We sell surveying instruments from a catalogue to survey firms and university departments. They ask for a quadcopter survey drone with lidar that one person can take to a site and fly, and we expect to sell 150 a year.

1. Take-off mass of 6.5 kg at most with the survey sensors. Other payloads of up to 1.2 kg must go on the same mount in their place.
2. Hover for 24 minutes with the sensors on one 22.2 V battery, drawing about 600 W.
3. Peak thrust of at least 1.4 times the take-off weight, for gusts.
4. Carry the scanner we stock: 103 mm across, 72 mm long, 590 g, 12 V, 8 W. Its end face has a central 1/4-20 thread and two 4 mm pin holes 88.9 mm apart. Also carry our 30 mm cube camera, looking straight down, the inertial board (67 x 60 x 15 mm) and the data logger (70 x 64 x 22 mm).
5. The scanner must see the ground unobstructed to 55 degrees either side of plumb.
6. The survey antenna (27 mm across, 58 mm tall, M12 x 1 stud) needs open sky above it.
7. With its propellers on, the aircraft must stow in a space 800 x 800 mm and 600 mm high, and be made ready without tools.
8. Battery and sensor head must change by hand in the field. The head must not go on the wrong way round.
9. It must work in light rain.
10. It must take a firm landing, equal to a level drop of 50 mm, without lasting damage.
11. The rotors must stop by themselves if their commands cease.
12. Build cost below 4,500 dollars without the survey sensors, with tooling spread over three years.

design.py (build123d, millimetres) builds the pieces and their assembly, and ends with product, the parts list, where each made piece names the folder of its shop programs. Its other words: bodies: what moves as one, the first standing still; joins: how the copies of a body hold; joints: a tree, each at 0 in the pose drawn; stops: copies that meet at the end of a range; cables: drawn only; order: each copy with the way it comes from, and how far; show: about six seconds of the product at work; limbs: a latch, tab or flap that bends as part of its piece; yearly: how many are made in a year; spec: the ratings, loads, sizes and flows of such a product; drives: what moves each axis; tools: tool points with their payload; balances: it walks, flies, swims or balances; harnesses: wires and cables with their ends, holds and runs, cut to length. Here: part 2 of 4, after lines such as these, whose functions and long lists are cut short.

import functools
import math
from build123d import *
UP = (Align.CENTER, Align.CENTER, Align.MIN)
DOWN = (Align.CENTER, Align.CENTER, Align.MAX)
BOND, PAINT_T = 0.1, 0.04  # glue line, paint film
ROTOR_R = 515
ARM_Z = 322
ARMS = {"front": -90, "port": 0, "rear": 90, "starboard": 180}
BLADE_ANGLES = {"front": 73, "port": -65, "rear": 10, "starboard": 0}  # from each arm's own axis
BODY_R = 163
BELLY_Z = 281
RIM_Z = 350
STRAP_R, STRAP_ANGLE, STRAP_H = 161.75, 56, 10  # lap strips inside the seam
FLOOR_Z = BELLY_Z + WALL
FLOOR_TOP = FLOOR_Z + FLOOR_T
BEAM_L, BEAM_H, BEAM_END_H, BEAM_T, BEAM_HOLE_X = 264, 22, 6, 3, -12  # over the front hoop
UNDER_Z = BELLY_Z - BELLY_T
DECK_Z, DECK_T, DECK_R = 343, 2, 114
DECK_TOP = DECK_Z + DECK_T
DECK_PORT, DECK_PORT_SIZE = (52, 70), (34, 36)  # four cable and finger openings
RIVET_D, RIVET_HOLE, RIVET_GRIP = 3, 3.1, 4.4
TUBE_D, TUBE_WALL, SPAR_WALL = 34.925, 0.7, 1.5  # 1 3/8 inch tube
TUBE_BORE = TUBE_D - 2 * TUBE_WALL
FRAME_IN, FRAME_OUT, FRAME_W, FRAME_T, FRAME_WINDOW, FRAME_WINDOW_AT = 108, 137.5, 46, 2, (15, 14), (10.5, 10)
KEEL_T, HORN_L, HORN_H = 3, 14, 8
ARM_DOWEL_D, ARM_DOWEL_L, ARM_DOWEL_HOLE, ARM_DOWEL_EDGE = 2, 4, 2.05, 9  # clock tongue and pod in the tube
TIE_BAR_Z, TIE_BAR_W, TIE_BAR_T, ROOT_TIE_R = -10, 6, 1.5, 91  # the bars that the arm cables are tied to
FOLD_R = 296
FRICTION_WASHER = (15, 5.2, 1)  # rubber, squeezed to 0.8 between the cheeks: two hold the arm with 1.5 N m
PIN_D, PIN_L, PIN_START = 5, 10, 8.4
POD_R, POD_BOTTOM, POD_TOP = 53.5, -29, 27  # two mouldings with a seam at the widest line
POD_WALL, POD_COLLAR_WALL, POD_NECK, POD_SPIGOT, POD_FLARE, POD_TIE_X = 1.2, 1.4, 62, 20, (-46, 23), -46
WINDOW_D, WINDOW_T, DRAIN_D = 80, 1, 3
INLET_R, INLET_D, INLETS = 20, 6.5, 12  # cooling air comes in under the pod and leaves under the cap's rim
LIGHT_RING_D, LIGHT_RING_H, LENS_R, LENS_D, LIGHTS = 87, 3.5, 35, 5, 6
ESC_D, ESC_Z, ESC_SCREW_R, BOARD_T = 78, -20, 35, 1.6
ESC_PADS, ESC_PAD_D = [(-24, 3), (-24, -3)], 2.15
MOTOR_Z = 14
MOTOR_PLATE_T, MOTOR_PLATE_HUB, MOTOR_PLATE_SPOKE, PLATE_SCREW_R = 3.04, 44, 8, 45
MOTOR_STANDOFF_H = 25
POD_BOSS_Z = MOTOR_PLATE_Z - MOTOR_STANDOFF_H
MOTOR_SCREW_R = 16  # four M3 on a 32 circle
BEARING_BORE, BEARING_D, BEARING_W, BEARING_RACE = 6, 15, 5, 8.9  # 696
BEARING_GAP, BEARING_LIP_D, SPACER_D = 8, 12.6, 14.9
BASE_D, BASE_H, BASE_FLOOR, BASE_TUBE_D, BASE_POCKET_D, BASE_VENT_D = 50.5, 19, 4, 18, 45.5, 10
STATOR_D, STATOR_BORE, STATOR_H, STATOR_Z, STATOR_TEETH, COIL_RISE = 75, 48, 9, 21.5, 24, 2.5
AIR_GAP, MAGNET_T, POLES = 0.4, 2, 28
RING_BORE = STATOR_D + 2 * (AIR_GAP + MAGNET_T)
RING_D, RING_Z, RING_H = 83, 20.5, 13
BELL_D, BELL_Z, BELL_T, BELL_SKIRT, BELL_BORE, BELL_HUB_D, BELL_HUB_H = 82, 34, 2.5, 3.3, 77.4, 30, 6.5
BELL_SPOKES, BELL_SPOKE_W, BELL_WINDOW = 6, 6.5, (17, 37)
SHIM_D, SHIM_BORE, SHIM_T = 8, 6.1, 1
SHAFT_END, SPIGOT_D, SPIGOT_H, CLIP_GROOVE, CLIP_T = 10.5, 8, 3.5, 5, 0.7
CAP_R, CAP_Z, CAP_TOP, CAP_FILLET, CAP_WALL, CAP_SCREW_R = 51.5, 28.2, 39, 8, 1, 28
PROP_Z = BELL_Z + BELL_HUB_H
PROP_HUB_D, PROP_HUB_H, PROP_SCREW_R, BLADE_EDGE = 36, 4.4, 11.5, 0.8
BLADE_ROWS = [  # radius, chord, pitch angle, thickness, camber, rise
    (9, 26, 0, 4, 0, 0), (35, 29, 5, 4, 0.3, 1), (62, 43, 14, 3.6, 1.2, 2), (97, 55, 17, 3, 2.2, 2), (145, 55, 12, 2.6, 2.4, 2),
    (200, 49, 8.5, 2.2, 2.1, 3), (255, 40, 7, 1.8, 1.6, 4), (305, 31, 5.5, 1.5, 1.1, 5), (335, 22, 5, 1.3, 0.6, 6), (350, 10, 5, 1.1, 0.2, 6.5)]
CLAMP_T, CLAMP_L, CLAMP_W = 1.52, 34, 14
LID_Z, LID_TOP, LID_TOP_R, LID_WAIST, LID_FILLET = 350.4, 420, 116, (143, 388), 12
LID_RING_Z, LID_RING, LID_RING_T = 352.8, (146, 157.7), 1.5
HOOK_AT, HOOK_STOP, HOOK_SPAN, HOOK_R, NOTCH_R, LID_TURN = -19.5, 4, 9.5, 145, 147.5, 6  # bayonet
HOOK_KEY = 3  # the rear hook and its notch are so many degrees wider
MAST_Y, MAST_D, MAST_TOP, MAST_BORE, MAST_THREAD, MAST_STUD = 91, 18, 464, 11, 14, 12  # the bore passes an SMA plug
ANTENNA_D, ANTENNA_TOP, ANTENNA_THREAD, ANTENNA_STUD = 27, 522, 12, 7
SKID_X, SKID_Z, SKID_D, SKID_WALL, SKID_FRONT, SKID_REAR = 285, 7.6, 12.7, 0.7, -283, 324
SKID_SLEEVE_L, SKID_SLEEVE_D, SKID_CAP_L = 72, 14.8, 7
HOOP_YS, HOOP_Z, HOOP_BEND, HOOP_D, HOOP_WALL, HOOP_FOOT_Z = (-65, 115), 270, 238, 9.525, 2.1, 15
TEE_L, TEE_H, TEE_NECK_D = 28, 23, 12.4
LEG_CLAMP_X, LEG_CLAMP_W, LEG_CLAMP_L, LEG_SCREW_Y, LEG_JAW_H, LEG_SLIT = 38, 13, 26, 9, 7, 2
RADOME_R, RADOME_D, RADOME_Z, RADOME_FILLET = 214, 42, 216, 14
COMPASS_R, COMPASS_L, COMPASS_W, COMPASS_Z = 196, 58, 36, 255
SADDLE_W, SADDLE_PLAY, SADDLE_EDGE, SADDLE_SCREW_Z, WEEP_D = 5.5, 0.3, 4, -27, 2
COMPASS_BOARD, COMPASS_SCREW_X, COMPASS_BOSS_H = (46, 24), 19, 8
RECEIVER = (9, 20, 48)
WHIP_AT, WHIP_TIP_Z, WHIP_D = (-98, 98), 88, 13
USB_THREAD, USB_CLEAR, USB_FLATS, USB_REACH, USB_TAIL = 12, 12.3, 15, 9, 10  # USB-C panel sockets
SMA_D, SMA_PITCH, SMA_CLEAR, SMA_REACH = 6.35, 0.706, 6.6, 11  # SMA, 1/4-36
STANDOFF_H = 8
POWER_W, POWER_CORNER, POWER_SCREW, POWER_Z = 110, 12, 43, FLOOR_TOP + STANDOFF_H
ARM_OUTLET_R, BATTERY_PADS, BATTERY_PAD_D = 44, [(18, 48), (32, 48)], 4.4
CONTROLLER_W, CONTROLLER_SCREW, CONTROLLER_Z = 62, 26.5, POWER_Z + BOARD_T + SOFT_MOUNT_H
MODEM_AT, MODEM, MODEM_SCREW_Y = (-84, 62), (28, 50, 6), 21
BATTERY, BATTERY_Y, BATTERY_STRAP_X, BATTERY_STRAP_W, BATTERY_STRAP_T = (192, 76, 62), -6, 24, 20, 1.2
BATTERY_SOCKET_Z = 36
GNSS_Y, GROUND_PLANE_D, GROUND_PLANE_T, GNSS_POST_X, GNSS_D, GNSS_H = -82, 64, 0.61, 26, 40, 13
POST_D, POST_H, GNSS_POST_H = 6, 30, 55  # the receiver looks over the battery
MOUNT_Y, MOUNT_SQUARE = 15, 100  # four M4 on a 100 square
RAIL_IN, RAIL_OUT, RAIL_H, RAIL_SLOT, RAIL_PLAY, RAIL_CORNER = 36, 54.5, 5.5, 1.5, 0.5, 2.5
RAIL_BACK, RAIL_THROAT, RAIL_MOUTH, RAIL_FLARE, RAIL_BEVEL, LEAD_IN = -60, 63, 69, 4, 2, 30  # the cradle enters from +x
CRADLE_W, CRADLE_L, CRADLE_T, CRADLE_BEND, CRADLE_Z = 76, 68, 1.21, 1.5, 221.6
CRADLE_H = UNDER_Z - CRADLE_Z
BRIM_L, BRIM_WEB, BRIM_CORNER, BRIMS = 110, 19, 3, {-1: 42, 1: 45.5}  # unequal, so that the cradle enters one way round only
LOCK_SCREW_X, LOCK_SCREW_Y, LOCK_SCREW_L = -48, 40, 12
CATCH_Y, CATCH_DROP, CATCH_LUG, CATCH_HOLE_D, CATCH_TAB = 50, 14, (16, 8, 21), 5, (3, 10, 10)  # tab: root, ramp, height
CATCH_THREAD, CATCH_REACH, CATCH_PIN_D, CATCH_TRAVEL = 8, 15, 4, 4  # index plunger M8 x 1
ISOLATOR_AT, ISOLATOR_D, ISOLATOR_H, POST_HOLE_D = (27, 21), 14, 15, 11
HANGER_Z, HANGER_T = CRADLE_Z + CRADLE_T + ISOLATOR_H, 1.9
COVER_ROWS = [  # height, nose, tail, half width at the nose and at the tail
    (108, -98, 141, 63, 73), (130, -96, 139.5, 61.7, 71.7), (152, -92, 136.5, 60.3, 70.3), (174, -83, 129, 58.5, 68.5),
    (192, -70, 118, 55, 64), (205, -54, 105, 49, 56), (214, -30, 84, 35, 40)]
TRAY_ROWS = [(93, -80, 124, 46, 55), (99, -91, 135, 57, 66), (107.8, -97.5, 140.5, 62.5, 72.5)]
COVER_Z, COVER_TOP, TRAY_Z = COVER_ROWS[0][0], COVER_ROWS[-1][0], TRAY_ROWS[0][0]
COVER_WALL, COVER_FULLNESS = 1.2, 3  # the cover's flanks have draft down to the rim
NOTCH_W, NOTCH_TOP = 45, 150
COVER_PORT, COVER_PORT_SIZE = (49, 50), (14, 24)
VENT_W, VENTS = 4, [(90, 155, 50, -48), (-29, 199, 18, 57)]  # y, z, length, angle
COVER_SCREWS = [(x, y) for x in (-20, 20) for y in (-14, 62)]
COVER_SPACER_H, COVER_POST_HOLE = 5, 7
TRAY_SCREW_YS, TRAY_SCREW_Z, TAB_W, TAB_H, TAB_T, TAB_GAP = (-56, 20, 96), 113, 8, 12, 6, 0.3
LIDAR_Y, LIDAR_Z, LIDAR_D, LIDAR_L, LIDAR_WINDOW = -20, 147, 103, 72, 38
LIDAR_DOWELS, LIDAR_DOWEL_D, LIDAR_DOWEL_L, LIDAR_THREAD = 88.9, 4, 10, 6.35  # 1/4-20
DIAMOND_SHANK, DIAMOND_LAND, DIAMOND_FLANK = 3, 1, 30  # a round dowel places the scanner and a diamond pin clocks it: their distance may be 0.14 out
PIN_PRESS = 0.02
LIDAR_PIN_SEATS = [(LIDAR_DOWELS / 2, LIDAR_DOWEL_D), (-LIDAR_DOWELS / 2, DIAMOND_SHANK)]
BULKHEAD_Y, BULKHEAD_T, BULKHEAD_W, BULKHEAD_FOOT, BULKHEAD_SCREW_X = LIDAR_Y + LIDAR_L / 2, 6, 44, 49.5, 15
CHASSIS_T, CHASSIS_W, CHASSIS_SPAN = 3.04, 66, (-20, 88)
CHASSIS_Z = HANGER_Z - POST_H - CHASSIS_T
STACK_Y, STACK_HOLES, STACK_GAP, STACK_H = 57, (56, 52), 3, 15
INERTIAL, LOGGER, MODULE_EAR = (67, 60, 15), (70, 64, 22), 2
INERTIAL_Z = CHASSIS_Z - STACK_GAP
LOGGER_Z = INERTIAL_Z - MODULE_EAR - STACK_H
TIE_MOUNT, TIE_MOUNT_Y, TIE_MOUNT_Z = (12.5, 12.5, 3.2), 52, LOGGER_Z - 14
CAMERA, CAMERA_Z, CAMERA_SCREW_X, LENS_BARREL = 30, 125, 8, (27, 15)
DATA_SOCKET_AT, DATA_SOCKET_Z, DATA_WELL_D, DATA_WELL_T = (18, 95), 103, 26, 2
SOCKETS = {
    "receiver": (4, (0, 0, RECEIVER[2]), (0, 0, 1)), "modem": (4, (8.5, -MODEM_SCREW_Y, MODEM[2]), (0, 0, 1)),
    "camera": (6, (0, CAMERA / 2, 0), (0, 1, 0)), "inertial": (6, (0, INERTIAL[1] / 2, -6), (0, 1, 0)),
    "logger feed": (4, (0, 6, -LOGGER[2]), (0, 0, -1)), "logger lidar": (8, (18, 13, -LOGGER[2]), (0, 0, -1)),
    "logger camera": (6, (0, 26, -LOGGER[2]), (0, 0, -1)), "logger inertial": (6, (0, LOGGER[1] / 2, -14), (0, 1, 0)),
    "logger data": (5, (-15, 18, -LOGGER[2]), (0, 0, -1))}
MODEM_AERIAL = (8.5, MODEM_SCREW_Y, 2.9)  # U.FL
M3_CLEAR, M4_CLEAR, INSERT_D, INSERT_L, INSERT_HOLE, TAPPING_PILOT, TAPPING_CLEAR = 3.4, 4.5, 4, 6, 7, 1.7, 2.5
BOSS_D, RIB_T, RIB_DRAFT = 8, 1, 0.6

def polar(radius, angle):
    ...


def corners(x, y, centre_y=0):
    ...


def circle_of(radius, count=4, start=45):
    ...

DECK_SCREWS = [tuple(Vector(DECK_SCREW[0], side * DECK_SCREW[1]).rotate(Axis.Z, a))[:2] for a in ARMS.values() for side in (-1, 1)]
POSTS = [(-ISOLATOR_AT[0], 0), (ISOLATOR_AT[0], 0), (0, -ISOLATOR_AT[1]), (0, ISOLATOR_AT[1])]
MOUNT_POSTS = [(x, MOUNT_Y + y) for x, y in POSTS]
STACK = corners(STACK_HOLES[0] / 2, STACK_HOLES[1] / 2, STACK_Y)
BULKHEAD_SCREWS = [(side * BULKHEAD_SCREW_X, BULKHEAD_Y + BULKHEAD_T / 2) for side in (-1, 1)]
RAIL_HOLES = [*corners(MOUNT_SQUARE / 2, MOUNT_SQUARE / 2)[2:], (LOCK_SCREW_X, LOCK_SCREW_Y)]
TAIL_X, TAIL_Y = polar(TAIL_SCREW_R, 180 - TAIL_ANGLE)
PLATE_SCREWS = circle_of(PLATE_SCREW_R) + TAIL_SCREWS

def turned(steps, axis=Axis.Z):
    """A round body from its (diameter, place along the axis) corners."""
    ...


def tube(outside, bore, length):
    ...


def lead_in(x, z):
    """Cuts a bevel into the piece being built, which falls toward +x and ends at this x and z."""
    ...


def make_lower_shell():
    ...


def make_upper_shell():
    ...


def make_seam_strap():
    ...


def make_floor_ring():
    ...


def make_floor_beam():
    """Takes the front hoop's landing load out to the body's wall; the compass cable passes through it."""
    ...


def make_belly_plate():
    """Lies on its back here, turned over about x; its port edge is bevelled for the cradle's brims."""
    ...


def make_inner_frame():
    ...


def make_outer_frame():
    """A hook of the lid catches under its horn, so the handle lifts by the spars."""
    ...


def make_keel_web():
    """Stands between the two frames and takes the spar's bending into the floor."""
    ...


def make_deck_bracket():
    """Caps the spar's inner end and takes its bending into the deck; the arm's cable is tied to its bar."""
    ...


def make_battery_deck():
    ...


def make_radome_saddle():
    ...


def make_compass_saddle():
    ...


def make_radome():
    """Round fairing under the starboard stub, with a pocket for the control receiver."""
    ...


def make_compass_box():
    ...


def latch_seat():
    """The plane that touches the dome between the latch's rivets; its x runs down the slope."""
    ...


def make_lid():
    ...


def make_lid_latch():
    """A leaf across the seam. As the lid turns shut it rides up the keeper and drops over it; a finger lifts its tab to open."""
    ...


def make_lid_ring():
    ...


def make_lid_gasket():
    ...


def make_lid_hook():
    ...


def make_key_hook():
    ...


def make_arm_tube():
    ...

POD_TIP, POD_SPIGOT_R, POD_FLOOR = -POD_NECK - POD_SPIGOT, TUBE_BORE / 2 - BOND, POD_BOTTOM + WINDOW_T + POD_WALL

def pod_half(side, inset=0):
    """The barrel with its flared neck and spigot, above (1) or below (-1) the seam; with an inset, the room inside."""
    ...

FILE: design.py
def make_pod_bowl():
    outside, room, within = pod_half(-1), pod_half(-1, POD_WALL), pod_half(-1, POD_WALL / 2)
    with BuildPart() as fittings:
        for radius, top, across in ((PLATE_SCREW_R, POD_BOSS_Z, BOSS_D), (ESC_SCREW_R, ESC_Z, 4.6)):  # bosses for the motor's standoffs and the controller
            with BuildSketch(Plane.XY.offset(top)):
                with PolarLocations(radius, 4, 45):
                    Circle(across / 2)
            extrude(amount=top - POD_BOTTOM, dir=(0, 0, -1), taper=-RIB_DRAFT)
        for radius, top in ((PLATE_SCREW_R, POD_BOSS_Z - 0.5), (ESC_SCREW_R, ESC_Z - 2)):  # their ribs
            with BuildSketch(Plane.XY.offset(top)):
                with PolarLocations(radius, 4, 45):
                    Rectangle(10, RIB_T, align=(Align.MIN, Align.CENTER))
            extrude(amount=top - POD_BOTTOM, dir=(0, 0, -1), taper=-RIB_DRAFT)
        with BuildSketch(Plane.XY.offset(TIE_BAR_Z - TIE_BAR_T)):  # bearers of the tie bar
            with Locations((-POD_NECK, 0)), GridLocations(5, 0, 3, 1):
                Rectangle(RIB_T, TUBE_D)
        extrude(amount=10, dir=(0, 0, -1), taper=-RIB_DRAFT)
        with Locations((0, 0, POD_BOTTOM)):
            beyond = Box(4 * POD_R, 4 * POD_R, -POD_BOTTOM, align=UP, mode=Mode.PRIVATE) - within
        add(beyond, mode=Mode.SUBTRACT)
    with BuildPart() as bowl:
        add(outside)
        add(room, mode=Mode.SUBTRACT)
        with Locations((0, 0, POD_BOTTOM)):  # opening and ledge for the window
            Cylinder(WINDOW_D / 2 + 0.2, WINDOW_T, align=UP, mode=Mode.SUBTRACT)
            Cylinder(WINDOW_D / 2 - 2, WINDOW_T + POD_WALL, align=UP, mode=Mode.SUBTRACT)
        add(fittings.part)
        with Locations((0, 0, POD_BOSS_Z)), PolarLocations(PLATE_SCREW_R, 4, 45):
            Cone(INSERT_D / 2 - 0.13, INSERT_D / 2, POD_BOSS_Z - POD_FLOOR - 1.6, align=DOWN, mode=Mode.SUBTRACT)
        with Locations((0, 0, ESC_Z)), PolarLocations(ESC_SCREW_R, 4, 45):
            Hole(TAPPING_PILOT / 2, 5.8)
        with Locations((-POD_NECK - ARM_DOWEL_EDGE, 0, -TUBE_BORE / 2)):
            Hole(ARM_DOWEL_HOLE / 2, ARM_DOWEL_L)
    return bowl.part


def make_tie_bar():
    with BuildPart() as bar:
        with BuildSketch():
            with Locations((-POD_NECK, 0)):
                RectangleRounded(13, 18, 2)
                Rectangle(POD_NECK + POD_TIE_X + 4, TIE_BAR_W, align=(Align.MIN, Align.CENTER))
        extrude(amount=TIE_BAR_T)
    return bar.part


LIGHT_RING_OUTSIDE = [(WINDOW_D, WINDOW_T), (WINDOW_D, 0), (LIGHT_RING_D, 0), (LIGHT_RING_D, -1.8), (LIGHT_RING_D - 2.5, -LIGHT_RING_H)]
LIGHT_RING_INSIDE = [(WINDOW_D - 3, WINDOW_T), (WINDOW_D - 3, 1.5 - LIGHT_RING_H), (DRAIN_D, 1.5 - LIGHT_RING_H), (DRAIN_D, -LIGHT_RING_H)]


def make_light_ring():
    """The dish under each pod, with the lights and the air inlets."""
    dish = turned(LIGHT_RING_OUTSIDE + LIGHT_RING_INSIDE[::-1])
    with BuildPart() as ring:
        add(dish)
        with PolarLocations(LENS_R, LIGHTS):
            Hole(LENS_D / 2 - 0.5)
        with PolarLocations(INLET_R, INLETS):
            Hole(INLET_D / 2)
    return ring.part


def make_motor_plate():
    with BuildPart() as plate:
        with BuildSketch():
            Circle(MOTOR_PLATE_HUB / 2)
            with PolarLocations(0, 4, 45):
                Polygon((0, -MOTOR_PLATE_SPOKE), (PLATE_SCREW_R, -MOTOR_PLATE_SPOKE / 2), (PLATE_SCREW_R, MOTOR_PLATE_SPOKE / 2), (0, MOTOR_PLATE_SPOKE), align=None)
            with PolarLocations(PLATE_SCREW_R, 4, 45):
                Circle(MOTOR_PLATE_SPOKE / 2)
            Rectangle(-TAIL_X, 2 * TAIL_Y + BOSS_D, align=(Align.MAX, Align.CENTER))  # tail
            with Locations((TAIL_X, 0)):
                SlotCenterToCenter(2 * TAIL_Y, BOSS_D, rotation=90)
            with Locations(PLATE_SCREWS + circle_of(MOTOR_SCREW_R)):
                Circle(M3_CLEAR / 2, mode=Mode.SUBTRACT)
            with PolarLocations(MOTOR_SCREW_R - 0.5, 4):
                Circle(BASE_VENT_D / 2 - 1, mode=Mode.SUBTRACT)
            Circle(BEARING_LIP_D / 2, mode=Mode.SUBTRACT)
        extrude(amount=MOTOR_PLATE_T)
    return plate.part


BEARING_STACK = 2 * BEARING_W + BEARING_GAP
BASE_SHOULDER = STATOR_Z - MOTOR_Z
BASE_SEAT_TOP = BASE_SHOULDER + STATOR_H
BASE_OUTSIDE = [(BASE_TUBE_D - 0.6, BASE_H), (BASE_TUBE_D, BASE_H - 0.3), (BASE_TUBE_D, BASE_SEAT_TOP), (STATOR_BORE - 0.8, BASE_SEAT_TOP),
                (STATOR_BORE - 0.05, BASE_SEAT_TOP - 0.6), (STATOR_BORE - 0.05, BASE_SHOULDER), (BASE_D, BASE_SHOULDER), (BASE_D, 0)]
BASE_INSIDE = [(BEARING_D + 0.6, 0), (BEARING_D, 0.5), (BEARING_D, BEARING_STACK), (BEARING_LIP_D, BEARING_STACK), (BEARING_LIP_D, BASE_H)]


def make_motor_base():
    blank = turned(BASE_OUTSIDE + BASE_INSIDE)
    with BuildPart() as base:
        add(blank)
        with BuildSketch(Plane.XY.offset(BASE_FLOOR)):
            Circle(BASE_POCKET_D / 2)
            Circle(BASE_TUBE_D / 2, mode=Mode.SUBTRACT)
        extrude(amount=BASE_H, mode=Mode.SUBTRACT)
        with PolarLocations(MOTOR_SCREW_R, 4):
            Hole(BASE_VENT_D / 2)
        with PolarLocations(MOTOR_SCREW_R, 4, 45):
            Hole(3 / 2)
    return base.part


def make_bearing_spacer():
    return tube(SPACER_D, BEARING_LIP_D, BEARING_GAP)


def make_shaft_spacer():
    return tube(SHIM_D, SHIM_BORE, BEARING_GAP)


def bell_windows():
    with BuildSketch() as windows:
        Circle(BELL_WINDOW[1])
        Circle(BELL_WINDOW[0], mode=Mode.SUBTRACT)
        with PolarLocations(0, BELL_SPOKES // 2, angular_range=180):
            Rectangle(BELL_D, BELL_SPOKE_W, mode=Mode.SUBTRACT)
        fillet(windows.vertices(), 3.5)
    return windows.sketch.rotate(Axis.Z, 90)


BELL_SHOULDER = RING_Z + RING_H - BELL_Z
BELL_RIM = [(RING_BORE - 0.7, -BELL_SKIRT), (RING_BORE - 0.04, 0.5 - BELL_SKIRT), (RING_BORE - 0.04, BELL_SHOULDER), (BELL_D, BELL_SHOULDER), (BELL_D, BELL_T)]
BELL_HUB = [(BELL_HUB_D - 0.8, BELL_HUB_H), (BELL_HUB_D, BELL_HUB_H - 0.4), (BELL_HUB_D, BELL_T)]


def make_motor_bell():
    blank, windows = turned(BELL_RIM + BELL_HUB[::-1] + [(BEARING_BORE, BELL_HUB_H), (BEARING_BORE, 0), (BELL_BORE, 0), (BELL_BORE, -BELL_SKIRT)]), bell_windows()
    with BuildPart() as bell:
        add(blank)
        extrude(windows, BELL_T, dir=(0, 0, 1), mode=Mode.SUBTRACT)
        with PolarLocations(PROP_SCREW_R, 2):
            Hole(3 / 2)
        with PolarLocations(CAP_SCREW_R, 2, 90):
            Hole(2.5 / 2)
    return bell.part


def make_flux_ring():
    return tube(RING_D, RING_BORE, RING_H)


CLIP_Z = MOTOR_Z - SHIM_T - CLIP_T
JOURNAL_D, PRESS_D = BEARING_BORE - 0.005, BEARING_BORE + 0.025
SHAFT_OUTSIDE = [(JOURNAL_D - 0.8, SHAFT_END), (JOURNAL_D, SHAFT_END + 0.4), (JOURNAL_D, CLIP_Z - 0.05), (CLIP_GROOVE, CLIP_Z - 0.05), (CLIP_GROOVE, CLIP_Z + CLIP_T),
                 (JOURNAL_D, CLIP_Z + CLIP_T), (JOURNAL_D, BELL_Z - 1), (PRESS_D, BELL_Z - 0.5), (PRESS_D, PROP_Z), (SPIGOT_D - 0.05, PROP_Z),
                 (SPIGOT_D - 0.05, PROP_Z + SPIGOT_H - 0.6), (SPIGOT_D - 0.65, PROP_Z + SPIGOT_H)]


def make_motor_shaft():
    """Its head holds the bell down and centres the propeller."""
    return turned([(0, SHAFT_END)] + SHAFT_OUTSIDE + [(0, PROP_Z + SPIGOT_H)])


def cap_body(inset=0):
    with BuildPart() as body:
        with Locations((0, 0, CAP_Z)):
            Cone(CAP_R - inset, CAP_R - inset - 0.3, CAP_TOP - inset - CAP_Z, align=UP)
        fillet(body.edges().sort_by(Axis.Z)[-1], CAP_FILLET - inset)
    return body.part


def make_motor_cap():
    outside, room = cap_body(), cap_body(CAP_WALL)
    with BuildPart() as cap:
        add(outside)
        add(room, mode=Mode.SUBTRACT)
        with BuildSketch(Plane.XY.offset(BELL_Z + BELL_T)):  # hub, pads, and a fan vane on each spoke of the bell
            with PolarLocations(0, BELL_SPOKES // 2, 90, 180):
                Rectangle(BELL_D, RIB_T)
            Circle(BELL_WINDOW[0])
            with PolarLocations(CAP_SCREW_R, 2, 90):
                Circle(3.2)
        extrude(amount=CAP_TOP - BELL_Z - BELL_T)
        Hole(BELL_HUB_D / 2 + 0.2)
        with PolarLocations(CAP_SCREW_R, 2, 90):
            Hole(2.9 / 2)
    return cap.part


def blade_line(row, hand, face):
    """Points across the blade from trailing to leading edge: on its back (1), its mean line (0) or its face (-1)."""
    _, chord, angle, thickness, camber, rise = row
    points = []
    for share, fullness in ((0, 0), (0.2, 0.45), (0.45, 0.87), (0.68, 1), (0.88, 0.66), (1, 0)):
        y = (share - 0.55) * chord
        mean = rise + y * math.tan(math.radians(angle)) + 4 * camber * share * (1 - share)
        points.append((hand * y, mean + face * (BLADE_EDGE + fullness * (thickness - BLADE_EDGE)) / 2))
    return points


def propeller_blank(hand):
    """Two blades of about 190 pitch; hand 1 turns anticlockwise, seen from above. z = 0 is the hub's middle."""
    with BuildPart() as blade:
        for row in BLADE_ROWS:
            back, face = blade_line(row, hand, 1), blade_line(row, hand, -1)
            with BuildSketch(Plane.YZ.offset(row[0])):
                with BuildLine():
                    Spline(back)
                    Line(back[-1], face[-1])
                    Spline(face[::-1])
                    Line(face[0], back[0])
                make_face()
        loft()
    with BuildPart() as prop:
        with BuildSketch():
            Circle(PROP_HUB_D / 2)
        extrude(amount=PROP_HUB_H / 2, both=True)
        with PolarLocations(0, 2):
            add(blade.part)
    return prop.part


def propeller(hand):
    blank = propeller_blank(hand)
    with BuildPart() as prop:
        add(blank)
        Hole(SPIGOT_D / 2)
        with PolarLocations(PROP_SCREW_R, 2):
            Hole(3.2 / 2)
    return prop.part


def make_propeller_ccw():
    return propeller(1)


def make_propeller_cw():
    return propeller(-1)


def make_propeller_clamp():
    with BuildPart() as clamp:
        with BuildSketch():
            SlotOverall(CLAMP_L, CLAMP_W)
            with PolarLocations(PROP_SCREW_R, 2):
                Circle(M3_CLEAR / 2, mode=Mode.SUBTRACT)
        extrude(amount=CLAMP_T)
    return clamp.part


# ---- Landing gear

def make_leg_hoop():
    with BuildPart() as hoop:
        with BuildLine(Plane.XZ):
            FilletPolyline((-SKID_X, HOOP_FOOT_Z), (-SKID_X, HOOP_Z), (SKID_X, HOOP_Z), (SKID_X, HOOP_FOOT_Z), radius=HOOP_BEND)
        with BuildSketch(Plane((-SKID_X, 0, HOOP_FOOT_Z))):
            Circle(HOOP_D / 2)
            Circle(HOOP_D / 2 - HOOP_WALL, mode=Mode.SUBTRACT)
        sweep()
    return hoop.part


def make_skid():
    return tube(SKID_D, SKID_D - 2 * SKID_WALL, SKID_REAR - SKID_FRONT)


def make_skid_sleeve():
    return tube(SKID_SLEEVE_D, SKID_D + BOND, SKID_SLEEVE_L)


def make_skid_tee():
    with BuildPart() as tee:
        Cylinder(SKID_Z, TEE_L, rotation=(90, 0, 0))
        Cylinder(TEE_NECK_D / 2, TEE_H, align=UP)
        with Locations(Plane.XZ):
            Hole(SKID_D / 2 + BOND)
        with Locations((0, 0, TEE_H)):
            CounterSinkHole(HOOP_D / 2 + BOND, HOOP_D / 2 + 0.4, TEE_H + SKID_Z - HOOP_FOOT_Z)
    return tee.part


def make_skid_cap():
    with BuildPart() as cap:
        Cylinder(SKID_D / 2 + 0.5, SKID_CAP_L, align=UP)
        fillet(cap.edges().sort_by(Axis.Z)[-1], 4)
        Cylinder(SKID_D / 2 - SKID_WALL - BOND, 8, align=DOWN)
        chamfer(cap.edges().sort_by(Axis.Z)[0], 0.6)
    return cap.part


def make_leg_clamp():
    """A slit collar; z = 0 is the hoop's axis."""
    with BuildPart() as clamp:
        with BuildSketch(Plane.XY.offset(-LEG_JAW_H)):
            RectangleRounded(LEG_CLAMP_W, LEG_CLAMP_L, 4)
            with GridLocations(0, 2 * LEG_SCREW_Y, 1, 2):
                Circle(M3_CLEAR / 2, mode=Mode.SUBTRACT)
        extrude(amount=UNDER_Z - HOOP_Z + LEG_JAW_H)
        with Locations(Plane.YZ):
            Hole((HOOP_D + 0.1) / 2)
        Box(LEG_CLAMP_W, LEG_CLAMP_L, LEG_SLIT, align=(Align.CENTER, Align.MIN, Align.CENTER), mode=Mode.SUBTRACT)
    return clamp.part


# ---- Payload mount

def mirrored(points, side):
    """The rear rail's points (1), or their images for the front rail (-1)."""
    return [(x, side * y) for x, y in points][::side]


def rail_outline(side):
    with BuildSketch() as outline:
        Polygon(mirrored([(RAIL_BACK, RAIL_IN), (BRIM_L / 2, RAIL_IN), (RAIL_MOUTH, RAIL_IN + RAIL_BEVEL), (RAIL_MOUTH, RAIL_OUT), (RAIL_BACK, RAIL_OUT)], side), align=None)
    return outline.sketch


def rail_rebate(side):
    """Closed at the back, where the brim stops, and flared at the mouth; it runs out past the rail's edges."""
    wall, inside, outside, beyond = BRIMS[side] + RAIL_PLAY, RAIL_IN - 6, RAIL_OUT + 6, RAIL_MOUTH + 6
    with BuildSketch() as rebate:
        Polygon(mirrored([(-BRIM_L / 2, inside), (beyond, inside), (beyond, outside), (RAIL_THROAT, outside), (RAIL_THROAT, wall + RAIL_FLARE),
                          (BRIM_L / 2, wall), (-BRIM_L / 2, wall)], side), align=None)
        fillet(rebate.vertices(), RAIL_CORNER)
    return rebate.sketch


def rail(side):
    """z = 0 lies on the belly plate, and the origin over the cradle's middle."""
    outline, rebate = rail_outline(side), rail_rebate(side)
    with BuildPart() as bar:
        extrude(outline, RAIL_H, dir=(0, 0, -1))
        extrude(rebate, RAIL_SLOT, dir=(0, 0, -1), mode=Mode.SUBTRACT)
        lead_in(RAIL_MOUTH, -RAIL_SLOT - RAIL_BEVEL)
        with Locations(mirrored(RAIL_HOLES, side)):
            Hole(4 / 2)
    return bar.part


def make_payload_rail():
    return rail(-1)


def make_catch_rail():
    """The rear rail, with a lug for the sprung catch."""
    plain = rail(1)
    with BuildPart() as bar:
        with Locations((0, CATCH_Y, -RAIL_H)):
            Box(*CATCH_LUG[:2], CATCH_LUG[2] - RAIL_H, align=(Align.CENTER, Align.MAX, Align.MAX))
        with Locations(Plane.XZ), Locations((0, -CATCH_DROP)):
            Hole(CATCH_THREAD / 2, CATCH_Y)
        add(plain)
    return bar.part


def make_release_cradle():
    """A hat section whose brims slide in the rails to their stops. Its tab presses the catch back, which then springs into the hole; two screws clamp the brims."""
    half, web_z, (root, ramp, tab_h) = CRADLE_L / 2, CRADLE_H - BRIM_WEB, CATCH_TAB
    inner_bends = [(half - CRADLE_T, CRADLE_T), (half, CRADLE_H - CRADLE_T)]
    outer_bends = [(half, 0), (half - CRADLE_T, CRADLE_H)]
    knee = Vector(-BRIM_L / 2 - root, half - CRADLE_T / 2)
    with BuildPart() as cradle:
        with BuildSketch(Plane.YZ) as section:
            Polygon((0, 0), outer_bends[0], inner_bends[1], (RAIL_OUT, CRADLE_H - CRADLE_T), (RAIL_OUT, CRADLE_H), outer_bends[1], inner_bends[0], (0, CRADLE_T), align=None)
            for bends, radius in ((inner_bends, CRADLE_BEND), (outer_bends, CRADLE_BEND + CRADLE_T)):
                fillet([section.vertices().sort_by_distance(bend)[0] for bend in bends], radius)
            mirror(about=Plane.YZ)
        extrude(amount=BRIM_L, both=True)
        with BuildSketch():  # the brims' outline
            with Locations((0, -BRIMS[-1])):
                RectangleRounded(BRIM_L, sum(BRIMS.values()), BRIM_CORNER, align=(Align.CENTER, Align.MIN))
            with Locations(corners(*ISOLATOR_AT)):
                Circle(M3_CLEAR / 2, mode=Mode.SUBTRACT)
            with Locations(POSTS):
                Circle(POST_HOLE_D / 2, mode=Mode.SUBTRACT)
        extrude(amount=CRADLE_H, mode=Mode.INTERSECT)
        with BuildSketch(Plane.XZ):  # under the webs that stiffen the brims, the walls are shorter
            with Locations((0, web_z)), GridLocations(CRADLE_W + BRIM_L, 0, 2, 1):
                RectangleRounded(BRIM_L, CRADLE_H, BRIM_CORNER, align=(Align.CENTER, Align.MAX))
        extrude(amount=CRADLE_L, both=True, mode=Mode.SUBTRACT)
        with BuildSketch(Plane.XY.offset(web_z)):
            with BuildLine():
                FilletPolyline(knee + (root, 0), knee, knee - polar(ramp, LEAD_IN), radius=CRADLE_BEND + CRADLE_T / 2)
            trace(line_width=CRADLE_T)
        extrude(amount=tab_h, dir=(0, 0, 1))
        with Locations(Plane.XZ.offset(-half)), Locations((0, CRADLE_H - CATCH_DROP)):
            Hole(CATCH_HOLE_D / 2, 2 * CRADLE_T)
    return cradle.part


def make_hanger_plate():
    x, y = ISOLATOR_AT
    with BuildPart() as plate:
        with BuildSketch():
            RectangleRounded(2 * x + ISOLATOR_D, 2 * y + ISOLATOR_D, ISOLATOR_D / 2)
            RectangleRounded(2 * x - 10, 2 * y - 10, 6, mode=Mode.SUBTRACT)
            with Locations(corners(x, y) + POSTS):
                Circle(M3_CLEAR / 2, mode=Mode.SUBTRACT)
        extrude(amount=HANGER_T)
    return plate.part


# ---- Payload

def make_sensor_chassis():
    with BuildPart() as chassis:
        with BuildSketch():
            with Locations((0, sum(CHASSIS_SPAN) / 2)):
                RectangleRounded(CHASSIS_W, CHASSIS_SPAN[1] - CHASSIS_SPAN[0], 5)
            with Locations((0, STACK_Y + 5)):
                RectangleRounded(28, 38, 6, mode=Mode.SUBTRACT)
            with Locations((0, 5)):
                SlotOverall(46, 11, mode=Mode.SUBTRACT)
            with Locations(MOUNT_POSTS + BULKHEAD_SCREWS):
                Circle(M3_CLEAR / 2, mode=Mode.SUBTRACT)
            with Locations(STACK + COVER_SCREWS):
                Circle(3 / 2, mode=Mode.SUBTRACT)
        extrude(amount=CHASSIS_T)
    return chassis.part


BULKHEAD_TOP = CHASSIS_Z - LIDAR_Z
BULKHEAD_WINDOW_Y, BULKHEAD_WINDOW_D, BULKHEAD_TAP_DEPTH = 23, 24, 8
CAMERA_SCREWS, CAMERA_SCREW_SINK = [(side * CAMERA_SCREW_X, CAMERA_Z - LIDAR_Z) for side in (-1, 1)], (6.5, 3)


def bulkhead_outline():
    with BuildSketch() as outline:
        half = BULKHEAD_W / 2
        Polygon((-10, -BULKHEAD_FOOT), (10, -BULKHEAD_FOOT), (half, BULKHEAD_WINDOW_Y), (half, BULKHEAD_TOP), (-half, BULKHEAD_TOP), (-half, BULKHEAD_WINDOW_Y), align=None)
        fillet(outline.vertices(), 3)
    return outline.sketch


def make_lidar_bulkhead():
    """Lies flat here, the scanner's axis at the origin and the scanner on its top face."""
    outline = bulkhead_outline()
    with BuildPart() as bulkhead:
        extrude(outline, BULKHEAD_T, dir=(0, 0, -1))
        Hole(6.6 / 2)
        for y, shank in LIDAR_PIN_SEATS:
            with Locations((0, y)):
                Hole((shank - PIN_PRESS) / 2)
        with Locations((0, BULKHEAD_WINDOW_Y)):
            Hole(BULKHEAD_WINDOW_D / 2)
        with Locations(CAMERA_SCREWS):
            CounterBoreHole(M3_CLEAR / 2, CAMERA_SCREW_SINK[0] / 2, CAMERA_SCREW_SINK[1])
        with Locations([Location((x, BULKHEAD_TOP, -BULKHEAD_T / 2), (-90, 0, 0)) for x, _ in BULKHEAD_SCREWS]):
            Hole(3 / 2, BULKHEAD_TAP_DEPTH)
    return bulkhead.part


def fairing(rows, wall=0):
    """A smooth body through level, egg-shaped sections; with a wall, the room inside it."""
    with BuildPart() as body:
        for k, (z, nose, tail, fore, aft) in enumerate(rows):
            below, above = rows[max(k - 1, 0)], rows[min(k + 1, len(rows) - 1)]
            leans = [(below[i] - above[i]) / (above[0] - below[0]) for i in (2, 4)]
            sink = wall * math.sin(math.atan(leans[1]))
            along, across = (wall * math.hypot(1, lean) - sink * lean for lean in leans)
            points = []
            for angle in range(90, 450, 18):
                c, s = polar(1, angle)
                u, v = polar((abs(c) ** COVER_FULLNESS + abs(s) ** COVER_FULLNESS) ** (-1 / COVER_FULLNESS), angle)
                points.append((u * ((fore + aft) / 2 + v * (aft - fore) / 2 - across), (nose + tail) / 2 + v * ((tail - nose) / 2 - along)))
            with BuildSketch(Plane.XY.offset(z - sink)):
                with BuildLine():
                    Spline(points, periodic=True)
                make_face()
        loft()
        if wall:
            with Locations((0, 0, TRAY_Z + wall)):
                Box(2 * BODY_R, 2 * BODY_R, COVER_TOP - TRAY_Z - 2 * wall, align=UP, mode=Mode.INTERSECT)
    return body.part


@functools.cache
def tray_screw_seats():
    """A plane on the cover's skin for each tray screw, facing outward."""
    skin, seats = fairing(COVER_ROWS), []
    for y in TRAY_SCREW_YS:
        hits = skin.find_intersection_points(Axis((-BODY_R, y, TRAY_SCREW_Z), (1, 0, 0)))
        seats += [Plane(place, x_dir=Vector(0, 0, 1).cross(normal), z_dir=normal) for place, normal in hits]
    return seats


def scanner_notch():
    with BuildSketch(Plane.YZ) as notch:
        with Locations((LIDAR_Y, NOTCH_TOP)):
            RectangleRounded(NOTCH_W, NOTCH_TOP - TRAY_Z, 5, align=(Align.CENTER, Align.MAX))
    return notch.sketch


def vent_slots():
    with BuildSketch(Plane.YZ) as slots:
        for y, z, length, angle in VENTS:
            with Locations((y, z)):
                SlotOverall(length, VENT_W, rotation=angle)
    return slots.sketch


def cable_ports():
    with BuildSketch() as ports:
        with Locations((0, COVER_PORT[1])), GridLocations(2 * COVER_PORT[0], 0, 2, 1):
            RectangleRounded(*COVER_PORT_SIZE, 6)
    return ports.sketch


def make_payload_cover():
    outside, room, seats = fairing(COVER_ROWS), fairing(COVER_ROWS, COVER_WALL), tray_screw_seats()
    openings, ports = scanner_notch() + vent_slots(), cable_ports()
    with BuildPart() as cover:
        add(outside)
        add(room, mode=Mode.SUBTRACT)
        extrude(openings, BODY_R, both=True, mode=Mode.SUBTRACT)
        with BuildSketch(Plane.XY.offset(COVER_TOP)):
            add(ports)
            for spots, d in ((COVER_SCREWS, M3_CLEAR), (MOUNT_POSTS, COVER_POST_HOLE)):
                with Locations(spots):
                    Circle(d / 2)
        extrude(amount=LIDAR_Z - COVER_TOP, mode=Mode.SUBTRACT)
        with Locations(seats):
            Hole(TAPPING_CLEAR / 2, 3)
    return cover.part


@functools.cache
def underside_pan():
    """The black underside, with tabs that stand inside the cover's rim."""
    outside, room, within = fairing(TRAY_ROWS), fairing(TRAY_ROWS, COVER_WALL), fairing(TRAY_ROWS, COVER_WALL / 2)
    behind = [seat.offset(-COVER_WALL - TAB_GAP) for seat in tray_screw_seats()]
    with BuildPart() as roots:
        with Locations(behind):
            Box(TAB_W, TRAY_SCREW_Z - TRAY_Z, TAB_T, align=(Align.CENTER, Align.MAX, Align.MAX))
        add(within, mode=Mode.INTERSECT)
    with BuildPart() as pan:
        add(outside)
        add(room, mode=Mode.SUBTRACT)
        add(roots.part)
        with Locations(behind):
            Box(TAB_W, TAB_H, TAB_T, align=DOWN)
            Hole(TAPPING_PILOT / 2, TAB_T + 1)
        with Locations((0, BULKHEAD_Y + BULKHEAD_T + CAMERA / 2)):
            Hole(LENS_BARREL[0] / 2 + 1)
        with Locations((*DATA_SOCKET_AT, TRAY_Z)):  # well for the data socket
            Cylinder(DATA_WELL_D / 2 + COVER_WALL, DATA_SOCKET_Z - TRAY_Z, align=UP)
            Hole(DATA_WELL_D / 2, DATA_SOCKET_Z - DATA_WELL_T - TRAY_Z)
            Hole(USB_CLEAR / 2)
    return pan.part

def tray(way):
    """The underside ahead of (-1) or behind (1) the scanner's window."""
    pan = underside_pan()
    with BuildPart() as part:
        add(pan)
        split(bisect_by=Plane((0, LIDAR_Y + way * NOTCH_W / 2, 0), z_dir=(0, way, 0)))
    return part.part


def make_nose_tray():
    return tray(-1)


def make_camera_tray():
    return tray(1)


# ---- Circuit boards and the ground plane

def make_motor_controller():
    with BuildPart() as board:
        Cylinder(ESC_D / 2, BOARD_T, align=UP)
        with Locations(circle_of(ESC_SCREW_R)):
            Hole(2.7 / 2)
        with Locations(ESC_PADS):
            Hole(ESC_PAD_D / 2)
    return board.part


def make_power_board():
    with BuildPart() as board:
        with BuildSketch() as plan:
            Rectangle(POWER_W, POWER_W)
            chamfer(plan.vertices(), POWER_CORNER)
        extrude(amount=BOARD_T)
        with Locations(corners(POWER_SCREW, POWER_SCREW) + corners(CONTROLLER_SCREW, CONTROLLER_SCREW)):
            Hole(3.2 / 2)
        with Locations(BATTERY_PADS):
            Hole(BATTERY_PAD_D / 2)
    return board.part


def make_flight_controller():
    with BuildPart() as board:
        with BuildSketch():
            RectangleRounded(CONTROLLER_W, CONTROLLER_W, 4)
        extrude(amount=BOARD_T)
        with Locations(corners(CONTROLLER_SCREW, CONTROLLER_SCREW)):
            Hole(3.2 / 2)
    return board.part


def make_compass_board():
    with BuildPart() as board:
        with BuildSketch():
            RectangleRounded(*COMPASS_BOARD, 3)
        extrude(amount=BOARD_T)
        with GridLocations(2 * COMPASS_SCREW_X, 0, 2, 1):
            Hole(2.7 / 2)
    return board.part


def make_ground_plane():
    with BuildPart() as disc:
        Cylinder(GROUND_PLANE_D / 2, GROUND_PLANE_T, align=UP)
        with GridLocations(2 * GNSS_POST_X, 0, 2, 1):
            Hole(M3_CLEAR / 2)
    return disc.part


# ---- Bought units

def sink_sockets(unit_name):
    """Cuts the mouths of a unit's sockets into the piece being built."""
    for name, (pins, mouth, out) in SOCKETS.items():
        if name.startswith(unit_name):
            with Locations(Plane(mouth, x_dir=(1, 0, 0), z_dir=out)):
                Box(1.25 * pins + 1.7, 4.6, 3, align=DOWN, mode=Mode.SUBTRACT)


def make_stator():
    with BuildPart() as stator:
        with BuildSketch():
            Circle(STATOR_D / 2)
            Circle(STATOR_D / 2 - 1.2, mode=Mode.SUBTRACT)
            with PolarLocations(STATOR_D / 2, STATOR_TEETH, 180 / STATOR_TEETH):
                Rectangle(4, 2, mode=Mode.SUBTRACT)
            with PolarLocations(STATOR_D / 2 - 6, STATOR_TEETH):
                Rectangle(11, 3)
            Circle(STATOR_BORE / 2 + 3)
            Circle(STATOR_BORE / 2, mode=Mode.SUBTRACT)
        extrude(amount=STATOR_H)
        with Locations((0, 0, STATOR_H / 2)), PolarLocations(STATOR_D / 2 - 5.8, STATOR_TEETH):  # coils
            Box(8.2, 6.4, STATOR_H + 2 * COIL_RISE)
    return stator.part


def make_magnet_ring():
    with BuildPart() as ring:
        with BuildSketch():
            Circle(RING_BORE / 2 - 0.03)
            Circle(STATOR_D / 2 + AIR_GAP, mode=Mode.SUBTRACT)
            with PolarLocations(STATOR_D / 2 + AIR_GAP, POLES):
                Rectangle(3, 1.4, mode=Mode.SUBTRACT)
        extrude(amount=STATOR_H)
    return ring.part


def make_battery():
    with BuildPart() as pack:
        Box(*BATTERY, align=UP)
        fillet(pack.edges(), 4)
        with Locations((DECK_PORT[0], BATTERY[1] / 2, BATTERY_SOCKET_Z)):  # XT90 socket
            Box(24, 4, 13)
    return pack.part


def make_battery_strap():
    with BuildPart() as strap:
        with BuildSketch(Plane.YZ):
            with Locations((0, (BATTERY[2] - DECK_T) / 2)):
                RectangleRounded(BATTERY[1] + 2 * BATTERY_STRAP_T, BATTERY[2] + DECK_T + 2 * BATTERY_STRAP_T, BATTERY_STRAP_T)
                Rectangle(BATTERY[1], BATTERY[2] + DECK_T, mode=Mode.SUBTRACT)
        extrude(amount=BATTERY_STRAP_W / 2, both=True)
    return strap.part


def make_gnss_receiver():
    with BuildPart() as puck:
        Cylinder(GNSS_D / 2, GNSS_H, align=UP)
        fillet(puck.edges().sort_by(Axis.Z)[-1], 3)
    return puck.part


def make_survey_antenna():
    with BuildPart() as antenna:
        Cylinder(ANTENNA_D / 2, ANTENNA_TOP - MAST_TOP, align=UP)
        fillet(antenna.edges().filter_by(GeomType.CIRCLE), 3)
        Cylinder(ANTENNA_THREAD / 2, ANTENNA_STUD, align=DOWN)
    return antenna.part


def make_radio_modem():
    with BuildPart() as modem:
        Box(MODEM[0], MODEM[1], BOARD_T, align=UP)
        Box(MODEM[0] - 2, MODEM[1] - 18, MODEM[2], align=UP)
        with Locations(SOCKETS["modem"][1]):
            Box(8.5, 6, MODEM[2], align=DOWN)
        with Locations(MODEM_AERIAL):
            Cylinder(1, 2, align=DOWN)
        sink_sockets("modem")
        with GridLocations(0, 2 * MODEM_SCREW_Y, 1, 2):
            Hole(3.2 / 2)
    return modem.part


def make_control_receiver():
    with BuildPart() as receiver:
        Box(*RECEIVER, align=UP)
        chamfer(receiver.edges(), 0.8)
        sink_sockets("receiver")
    return receiver.part


WHIP_TOP = BELLY_Z - 2.5


def make_whip_antenna():
    length = WHIP_TOP - WHIP_TIP_Z
    return turned([(SMA_D, 0), (WHIP_D, 0), (WHIP_D, -0.45 * length), (6, 2 - length), (3, -length), (0, -length), (0, -7), (SMA_D, -7)])


def panel_socket(thread, flats, reach, tail, bore=0):
    """Its flange lies on z = 0, inside the panel; the thread points down."""
    with BuildPart() as socket:
        with BuildSketch():
            RegularPolygon(flats / 2, 6, major_radius=False)
        extrude(amount=2)
        Cylinder(thread / 2 - 0.3, tail, align=UP)
        Cylinder(thread / 2, reach, align=DOWN)
        if bore:
            with Locations((0, 0, -1)):
                Cylinder(bore / 2, reach, align=DOWN, mode=Mode.SUBTRACT)
    return socket.part


def make_usb_socket():
    body = panel_socket(USB_THREAD, USB_FLATS, USB_REACH, USB_TAIL)
    with BuildPart() as socket:
        add(body)
        with BuildSketch(Plane.XY.offset(-USB_REACH)):  # USB-C mouth and tongue
            SlotOverall(8.34, 2.56)
            Rectangle(6.7, 0.7, mode=Mode.SUBTRACT)
        extrude(amount=6.2, mode=Mode.SUBTRACT)
    return socket.part


def make_umbilical_plug():
    return turned([(0, 6), (8, 6), (8, 0), (11, 0), (11, -9), (9, -10), (9, -20), (6, -28), (0, -28)])


LIDAR_END = (LIDAR_L - LIDAR_WINDOW) / 2


def make_lidar_case():
    """Base, spindle and cap; z = 0 is the mounting face."""
    with BuildPart() as case:
        Cylinder(LIDAR_D / 2, LIDAR_L, align=UP)
        fillet(case.edges().filter_by(GeomType.CIRCLE), 3)
        with BuildSketch(Plane.XY.offset(LIDAR_END)):
            Circle(LIDAR_D)
            Circle(6, mode=Mode.SUBTRACT)
        extrude(amount=LIDAR_WINDOW, mode=Mode.SUBTRACT)
        Hole(LIDAR_THREAD / 2, 8)
        with GridLocations(0, LIDAR_DOWELS, 1, 2):
            Hole(LIDAR_DOWEL_D / 2 + 0.03, 5.5)
    return case.part


def make_lidar_rotor():
    with BuildPart() as rotor:
        Cylinder(LIDAR_D / 2 - 6, LIDAR_WINDOW - 0.2)
        with Locations((0, 6 - LIDAR_D / 2)):
            Box(LIDAR_D, 24, LIDAR_WINDOW - 6, mode=Mode.SUBTRACT)
        with Locations((0, 18 - LIDAR_D / 2)), GridLocations(26, 0, 2, 1):  # emitter and receiver lenses
            Cylinder(11, 8, rotation=(90, 0, 0))
        Hole(6.03)
    return rotor.part


def stack_module(name, size):
    """A boxed board that hangs under z = 0 by four corner ears."""
    with BuildPart() as module:
        Box(*size, align=DOWN)
        with Locations((0, 0, -MODULE_EAR)), GridLocations(STACK_HOLES[0] + 6, STACK_HOLES[1] + 6, 2, 2):
            Box(18, 18, size[2], align=DOWN, mode=Mode.SUBTRACT)
        with GridLocations(*STACK_HOLES, 2, 2):
            Hole(3.2 / 2)
        sink_sockets(name)
    return module.part


def make_camera():
    with BuildPart() as camera:
        Box(CAMERA, CAMERA, CAMERA)
        chamfer(camera.edges().filter_by(Axis.Z), 1)
        with Locations((0, 0, -CAMERA / 2)):
            Cylinder(LENS_BARREL[0] / 2, LENS_BARREL[1], align=DOWN)
        with Locations(Plane.XZ.offset(CAMERA / 2)), GridLocations(2 * CAMERA_SCREW_X, 0, 2, 1):
            Hole(3 / 2, 6)
        sink_sockets("camera")
    return camera.part


def make_light_lens():
    with BuildPart() as lens:
        Cylinder(LENS_D / 2 + 0.5, 2.5, align=DOWN)
        fillet(lens.edges().sort_by(Axis.Z)[0], 2)
        Cylinder(LENS_D / 2 - 0.53, 3, align=UP)
    return lens.part


def damper(diameter, height):
    with BuildPart() as mount:
        Cylinder(diameter / 2, height, align=UP)
        with Locations((0, 0, 0), (0, 0, height)):
            Hole(3 / 2, 5.6)
    return mount.part


def make_bonded_standoff():
    return turned([(0, 0), (12, 0), (12, 1), (5.5, 1), (5.5, STANDOFF_H), (3, STANDOFF_H), (3, 1.5), (0, 1.5)])


def make_tie_mount():
    with BuildPart() as mount:
        Box(*TIE_MOUNT[:2], 1, align=UP)
        Box(7, 7, TIE_MOUNT[2], align=UP)
        with Locations((0, 0, 1)), PolarLocations(0, 2, angular_range=180):
            Box(TIE_MOUNT[0], 3, 1.3, align=UP, mode=Mode.SUBTRACT)
    return mount.part


def make_motor_standoff():
    with BuildPart() as standoff:
        with BuildSketch():
            RegularPolygon(5.5 / 2, 6, major_radius=False)
        extrude(amount=MOTOR_STANDOFF_H)
        Cylinder(3 / 2, 6, align=DOWN)
        with Locations((0, 0, MOTOR_STANDOFF_H)):
            Hole(3 / 2, 7)
    return standoff.part


def make_lock_screw():
    with BuildPart() as thumb:
        with BuildSketch(Plane.XY.offset(6)):
            Circle(8)
            with PolarLocations(8, 24):
                Rectangle(0.8, 0.8, rotation=45, mode=Mode.SUBTRACT)
        extrude(amount=3.5)
        Cylinder(4, 6, align=UP)
        Cylinder(4 / 2, LOCK_SCREW_L, align=DOWN)
    return thumb.part


def make_catch_body():
    with BuildPart() as body:
        Cylinder(CATCH_THREAD / 2, CATCH_REACH, align=DOWN)
        chamfer(body.edges().sort_by(Axis.Z)[0], 0.6)
        with BuildSketch():
            RegularPolygon(10 / 2, 6, major_radius=False)
        extrude(amount=5)
        Hole(CATCH_PIN_D / 2 + 0.03)
    return body.part


def make_catch_pin():
    tip = -CATCH_REACH - CATCH_TRAVEL
    with BuildPart() as pin:
        with BuildSketch(Plane.XZ) as profile:
            Polygon((0, tip), (CATCH_PIN_D / 2, tip), (CATCH_PIN_D / 2, 5.3), (5.6, 5.3), (5.6, 11), (9, 15), (9, 22.3), (0, 22.3), align=None)
            fillet(profile.vertices().filter_by(lambda v: v.X > 0 and v.Y > 10), 4)  # the knob
        revolve()
        chamfer(pin.edges().sort_by(Axis.Z)[0], 0.3)
    return pin.part


def make_blind_rivet():
    """As set, with the stump of its mandrel; the dome stands on z = 0."""
    shank, back, tail = RIVET_D / 2, -RIVET_GRIP, -RIVET_GRIP - RIVET_D
    with BuildPart() as rivet:
        with BuildSketch(Plane.XZ):
            with BuildLine():
                Polyline((3.15, 0.45), (3.15, 0), (shank, 0), (shank, back))
                Spline((shank, back), (2.15, back - 1.2), (1.6, tail), tangents=((1, 0), (-0.2, -1)))
                Polyline((1.6, tail), (1.4, tail), (1, tail - 1.2), (0, tail - 1.2), (0, 0.4), (1, 0.4), (1, 1.3))
                ThreePointArc((1, 1.3), (2, 1.05), (3.15, 0.45))
            make_face()
        revolve()
    return rivet.part


def make_shaft_clip():
    with BuildPart() as clip:
        with BuildSketch():
            Circle(11 / 2)
            Circle(CLIP_GROOVE / 2, mode=Mode.SUBTRACT)
            Rectangle(6, 4.1, align=(Align.MIN, Align.CENTER), mode=Mode.SUBTRACT)
        extrude(amount=CLIP_T)
    return clip.part


def dowel(d, length):
    return turned([(0, 0), (d - 1, 0), (d, 0.5), (d, length - 0.5), (d - 1, length), (0, length)])


def make_diamond_pin():
    """Its shank is pressed in up to the shoulder; its head keeps two lands, and is relieved along y, toward the round dowel."""
    blank = turned([(0, 0), (DIAMOND_SHANK - 1, 0), (DIAMOND_SHANK, 0.5), (DIAMOND_SHANK, BULKHEAD_T), (LIDAR_DOWEL_D, BULKHEAD_T),
                    (LIDAR_DOWEL_D, LIDAR_DOWEL_L - 0.5), (LIDAR_DOWEL_D - 1, LIDAR_DOWEL_L), (0, LIDAR_DOWEL_L)])
    slope = math.tan(math.radians(DIAMOND_FLANK))
    ridge = (DIAMOND_LAND + slope * math.sqrt(LIDAR_DOWEL_D ** 2 - DIAMOND_LAND ** 2)) / 2
    with BuildPart() as pin:
        add(blank)
        with BuildSketch(Plane.XY.offset(BULKHEAD_T)):
            Circle(LIDAR_DOWEL_D)
            Polygon((ridge / slope, 0), (0, ridge), (-ridge / slope, 0), (0, -ridge), align=None, mode=Mode.SUBTRACT)
        extrude(amount=LIDAR_DOWEL_L, mode=Mode.SUBTRACT)
    return pin.part


def bearing_ring(outside, bore):
    with BuildPart() as ring:
        Cylinder(outside / 2, BEARING_W, align=UP)
        Hole(bore / 2)
        chamfer(ring.edges().filter_by(GeomType.CIRCLE), 0.2)
    return ring.part


@functools.cache
def screw(d, length, head="button"):
    """Button (ISO 7380), cap (ISO 4762) or cross-recessed pan head on z = 0, the shank down."""
    across, height, rounding = {"button": (1.9, 0.55, 0.45), "cap": (1.83, 1, 0.08), "pan": (1.9, 0.8, 0.35)}[head]
    with BuildPart() as piece:
        Cylinder(across * d / 2, height * d, align=UP)
        fillet(piece.edges().sort_by(Axis.Z)[-1], rounding * d)
        Cylinder(d / 2, length, align=DOWN)
        chamfer(piece.edges().sort_by(Axis.Z)[0], 0.12 * d)
        with BuildSketch(Plane.XY.offset(height * d)):
            if head == "pan":
                Rectangle(d, d / 4)
                Rectangle(d / 4, d)
            else:
                RegularPolygon(d * (0.42 if head == "cap" else 0.33), 6, major_radius=False)
        extrude(amount=-0.6 * height * d, mode=Mode.SUBTRACT)
    return piece.part


def nut(d, flats, height, collar=0):
    with BuildPart() as piece:
        with BuildSketch():
            RegularPolygon(flats / 2, 6, major_radius=False)
        extrude(amount=height)
        Cylinder(flats / 2 - 0.2, height + collar, align=UP)
        Hole(d / 2)
    return piece.part


# ---- Places

FLIP = Rot(180, 0, 0)
ALONG_X, ALONG_Y, FORWARD = Rot(0, 90, 0), Rot(-90, 0, 0), Rot(90, 0, 0)
ARM_PLACES = [Pos(0, 0, ARM_Z) * Rot(0, 0, angle) for angle in ARMS.values()]
FOLDS = [arm * Pos(FOLD_R, 0, 0) for arm in ARM_PLACES]
PODS = [arm * Pos(ROTOR_R, 0, 0) for arm in ARM_PLACES]
ROTORS = [pod * Rot(0, 0, angle) for pod, angle in zip(PODS, BLADE_ANGLES.values())]
LIDAR = Pos(0, BULKHEAD_Y, LIDAR_Z) * FORWARD
ISOLATORS = corners(*ISOLATOR_AT, MOUNT_Y)
LEG_CLAMPS = [(side * LEG_CLAMP_X, y) for y in HOOP_YS for side in (-1, 1)]
SOFT_MOUNTS = corners(CONTROLLER_SCREW, CONTROLLER_SCREW)
BEARING_ZS = (MOTOR_Z, MOTOR_Z + BEARING_W + BEARING_GAP)
COMPASS = ARM_PLACES[0] * Pos(COMPASS_R, 0, COMPASS_Z + COMPASS_BOSS_H - ARM_Z)
FAIRING_SCREWS = [arm * Pos(radius, 0, SADDLE_SCREW_Z) * turn * Pos(0, 0, width / 2)
                  for arm, radius, width in ((ARM_PLACES[0], COMPASS_R, COMPASS_W), (ARM_PLACES[3], RADOME_R, RADOME_D)) for turn in (ALONG_Y, FORWARD)]
RECEIVER_Z = RADOME_Z + RADOME_FILLET + 2
CAMERA_Y = BULKHEAD_Y + BULKHEAD_T + CAMERA / 2
MODEM_Z = FLOOR_Z + STANDOFF_H
GNSS_Z = DECK_TOP + GNSS_POST_H + GROUND_PLANE_T
LATCH = Pos(0, 0, LID_Z) * latch_seat().location
KEY_HOOK = Pos(0, 0, RIM_Z) * Rot(0, 0, ARMS["rear"] + HOOK_AT - HOOK_KEY)
CATCH = Pos(0, MOUNT_Y + CATCH_Y, UNDER_Z - CATCH_DROP) * ALONG_Y
UNIT_PLACES = {"Control receiver-1": Pos(-RADOME_R, 0, RECEIVER_Z), "Radio modem-1": Pos(*MODEM_AT, MODEM_Z), "Camera-1": Pos(0, CAMERA_Y, CAMERA_Z),
               "Inertial unit-1": Pos(0, STACK_Y, INERTIAL_Z), "Data logger-1": Pos(0, STACK_Y, LOGGER_Z)}


def at(piece, z=0, spots=((0, 0),), on=(Location(),), turn=Location()):
    """Copies of a piece at height z: one at each spot, in each of the frames."""
    return [frame * Pos(x, y, z) * turn * piece for frame in on for x, y in spots]


if __name__ == "__main__":
    m3x6, m3x8, tapping, insert = screw(3, 6), screw(3, 8), screw(2.2, 6.5, "pan"), turned([(3, 0), (INSERT_D, 0), (INSERT_D, -INSERT_L), (3, -INSERT_L)])
    arm_tube, post, standoff, skid_cap = make_arm_tube(), tube(POST_D, 3, POST_H), make_bonded_standoff(), make_skid_cap()
    pin, shim = dowel(PIN_D, PIN_L), tube(SHIM_D, SHIM_BORE, SHIM_T)
    inner_ring, outer_ring = bearing_ring(BEARING_RACE, BEARING_BORE), bearing_ring(BEARING_D, BEARING_RACE + 0.1)
    rivet, usb_socket, usb_nut, tie_mount = make_blind_rivet(), make_usb_socket(), nut(USB_THREAD, USB_FLATS, 2.5), make_tie_mount()
    light_ring, lens, friction_washer = make_light_ring(), make_light_lens(), tube(*FRICTION_WASHER)
    skids = [(-SKID_X, SKID_FRONT), (SKID_X, SKID_FRONT)]
    assembly = Compound(children=[
        Pos(0, 0, ARM_Z) * make_lower_shell(),  # Lower shell-1
        Pos(0, 0, ARM_Z) * make_upper_shell(),  # Upper shell-1
        *at(make_seam_strap(), on=ARM_PLACES, turn=Rot(0, 0, 45 - STRAP_ANGLE / 2)),  # Seam strap
        Pos(0, 0, FLOOR_Z) * make_floor_ring(),  # Floor ring-1
        Pos(0, HOOP_YS[0] + BEAM_T / 2, FLOOR_TOP) * FORWARD * make_floor_beam(),  # Floor beam-1
        Pos(0, 0, BELLY_Z) * FLIP * make_belly_plate(),  # Belly plate-1
        *at(make_inner_frame(), 0, [(FRAME_IN, 0)], ARM_PLACES, Plane.YZ.location),  # Inner frame
        *at(make_outer_frame(), 0, [(FRAME_OUT, 0)], ARM_PLACES, Plane.YZ.location),  # Outer frame
        *at(make_keel_web(), 0, [(0, KEEL_T / 2)], ARM_PLACES, FORWARD),  # Keel web
        *at(make_deck_bracket(), on=ARM_PLACES),  # Deck bracket
        *at(insert, DECK_Z, DECK_SCREWS),  # Bracket insert
        Pos(0, 0, DECK_Z) * make_battery_deck(),  # Battery deck-1
        *at(m3x6, DECK_TOP, DECK_SCREWS),  # Deck screw
        ARM_PLACES[3] * make_radome_saddle(),  # Radome saddle-1
        ARM_PLACES[3] * make_radome(),  # Radome-1
        UNIT_PLACES["Control receiver-1"] * make_control_receiver(),  # Control receiver-1
        ARM_PLACES[0] * make_compass_saddle(),  # Compass saddle-1
        ARM_PLACES[0] * make_compass_box(),  # Compass box-1
        *[place * tapping for place in FAIRING_SCREWS],  # Fairing screw
        COMPASS * make_compass_board(),  # Compass board-1
        *at(tapping, BOARD_T, circle_of(COMPASS_SCREW_X, 2, 0), [COMPASS]),  # Compass screw

        Pos(0, 0, LID_Z) * make_lid(),  # Lid-1
        Pos(0, 0, LID_RING_Z) * make_lid_ring(),  # Lid ring-1
        Pos(0, 0, RIM_Z) * make_lid_gasket(),  # Lid gasket-1
        *at(make_lid_hook(), RIM_Z - ARM_Z, on=ARM_PLACES[:2] + ARM_PLACES[3:], turn=Rot(0, 0, HOOK_AT)),  # Lid hook
        KEY_HOOK * make_key_hook(),  # Key hook-1
        LATCH * make_lid_latch(),  # Lid latch-1
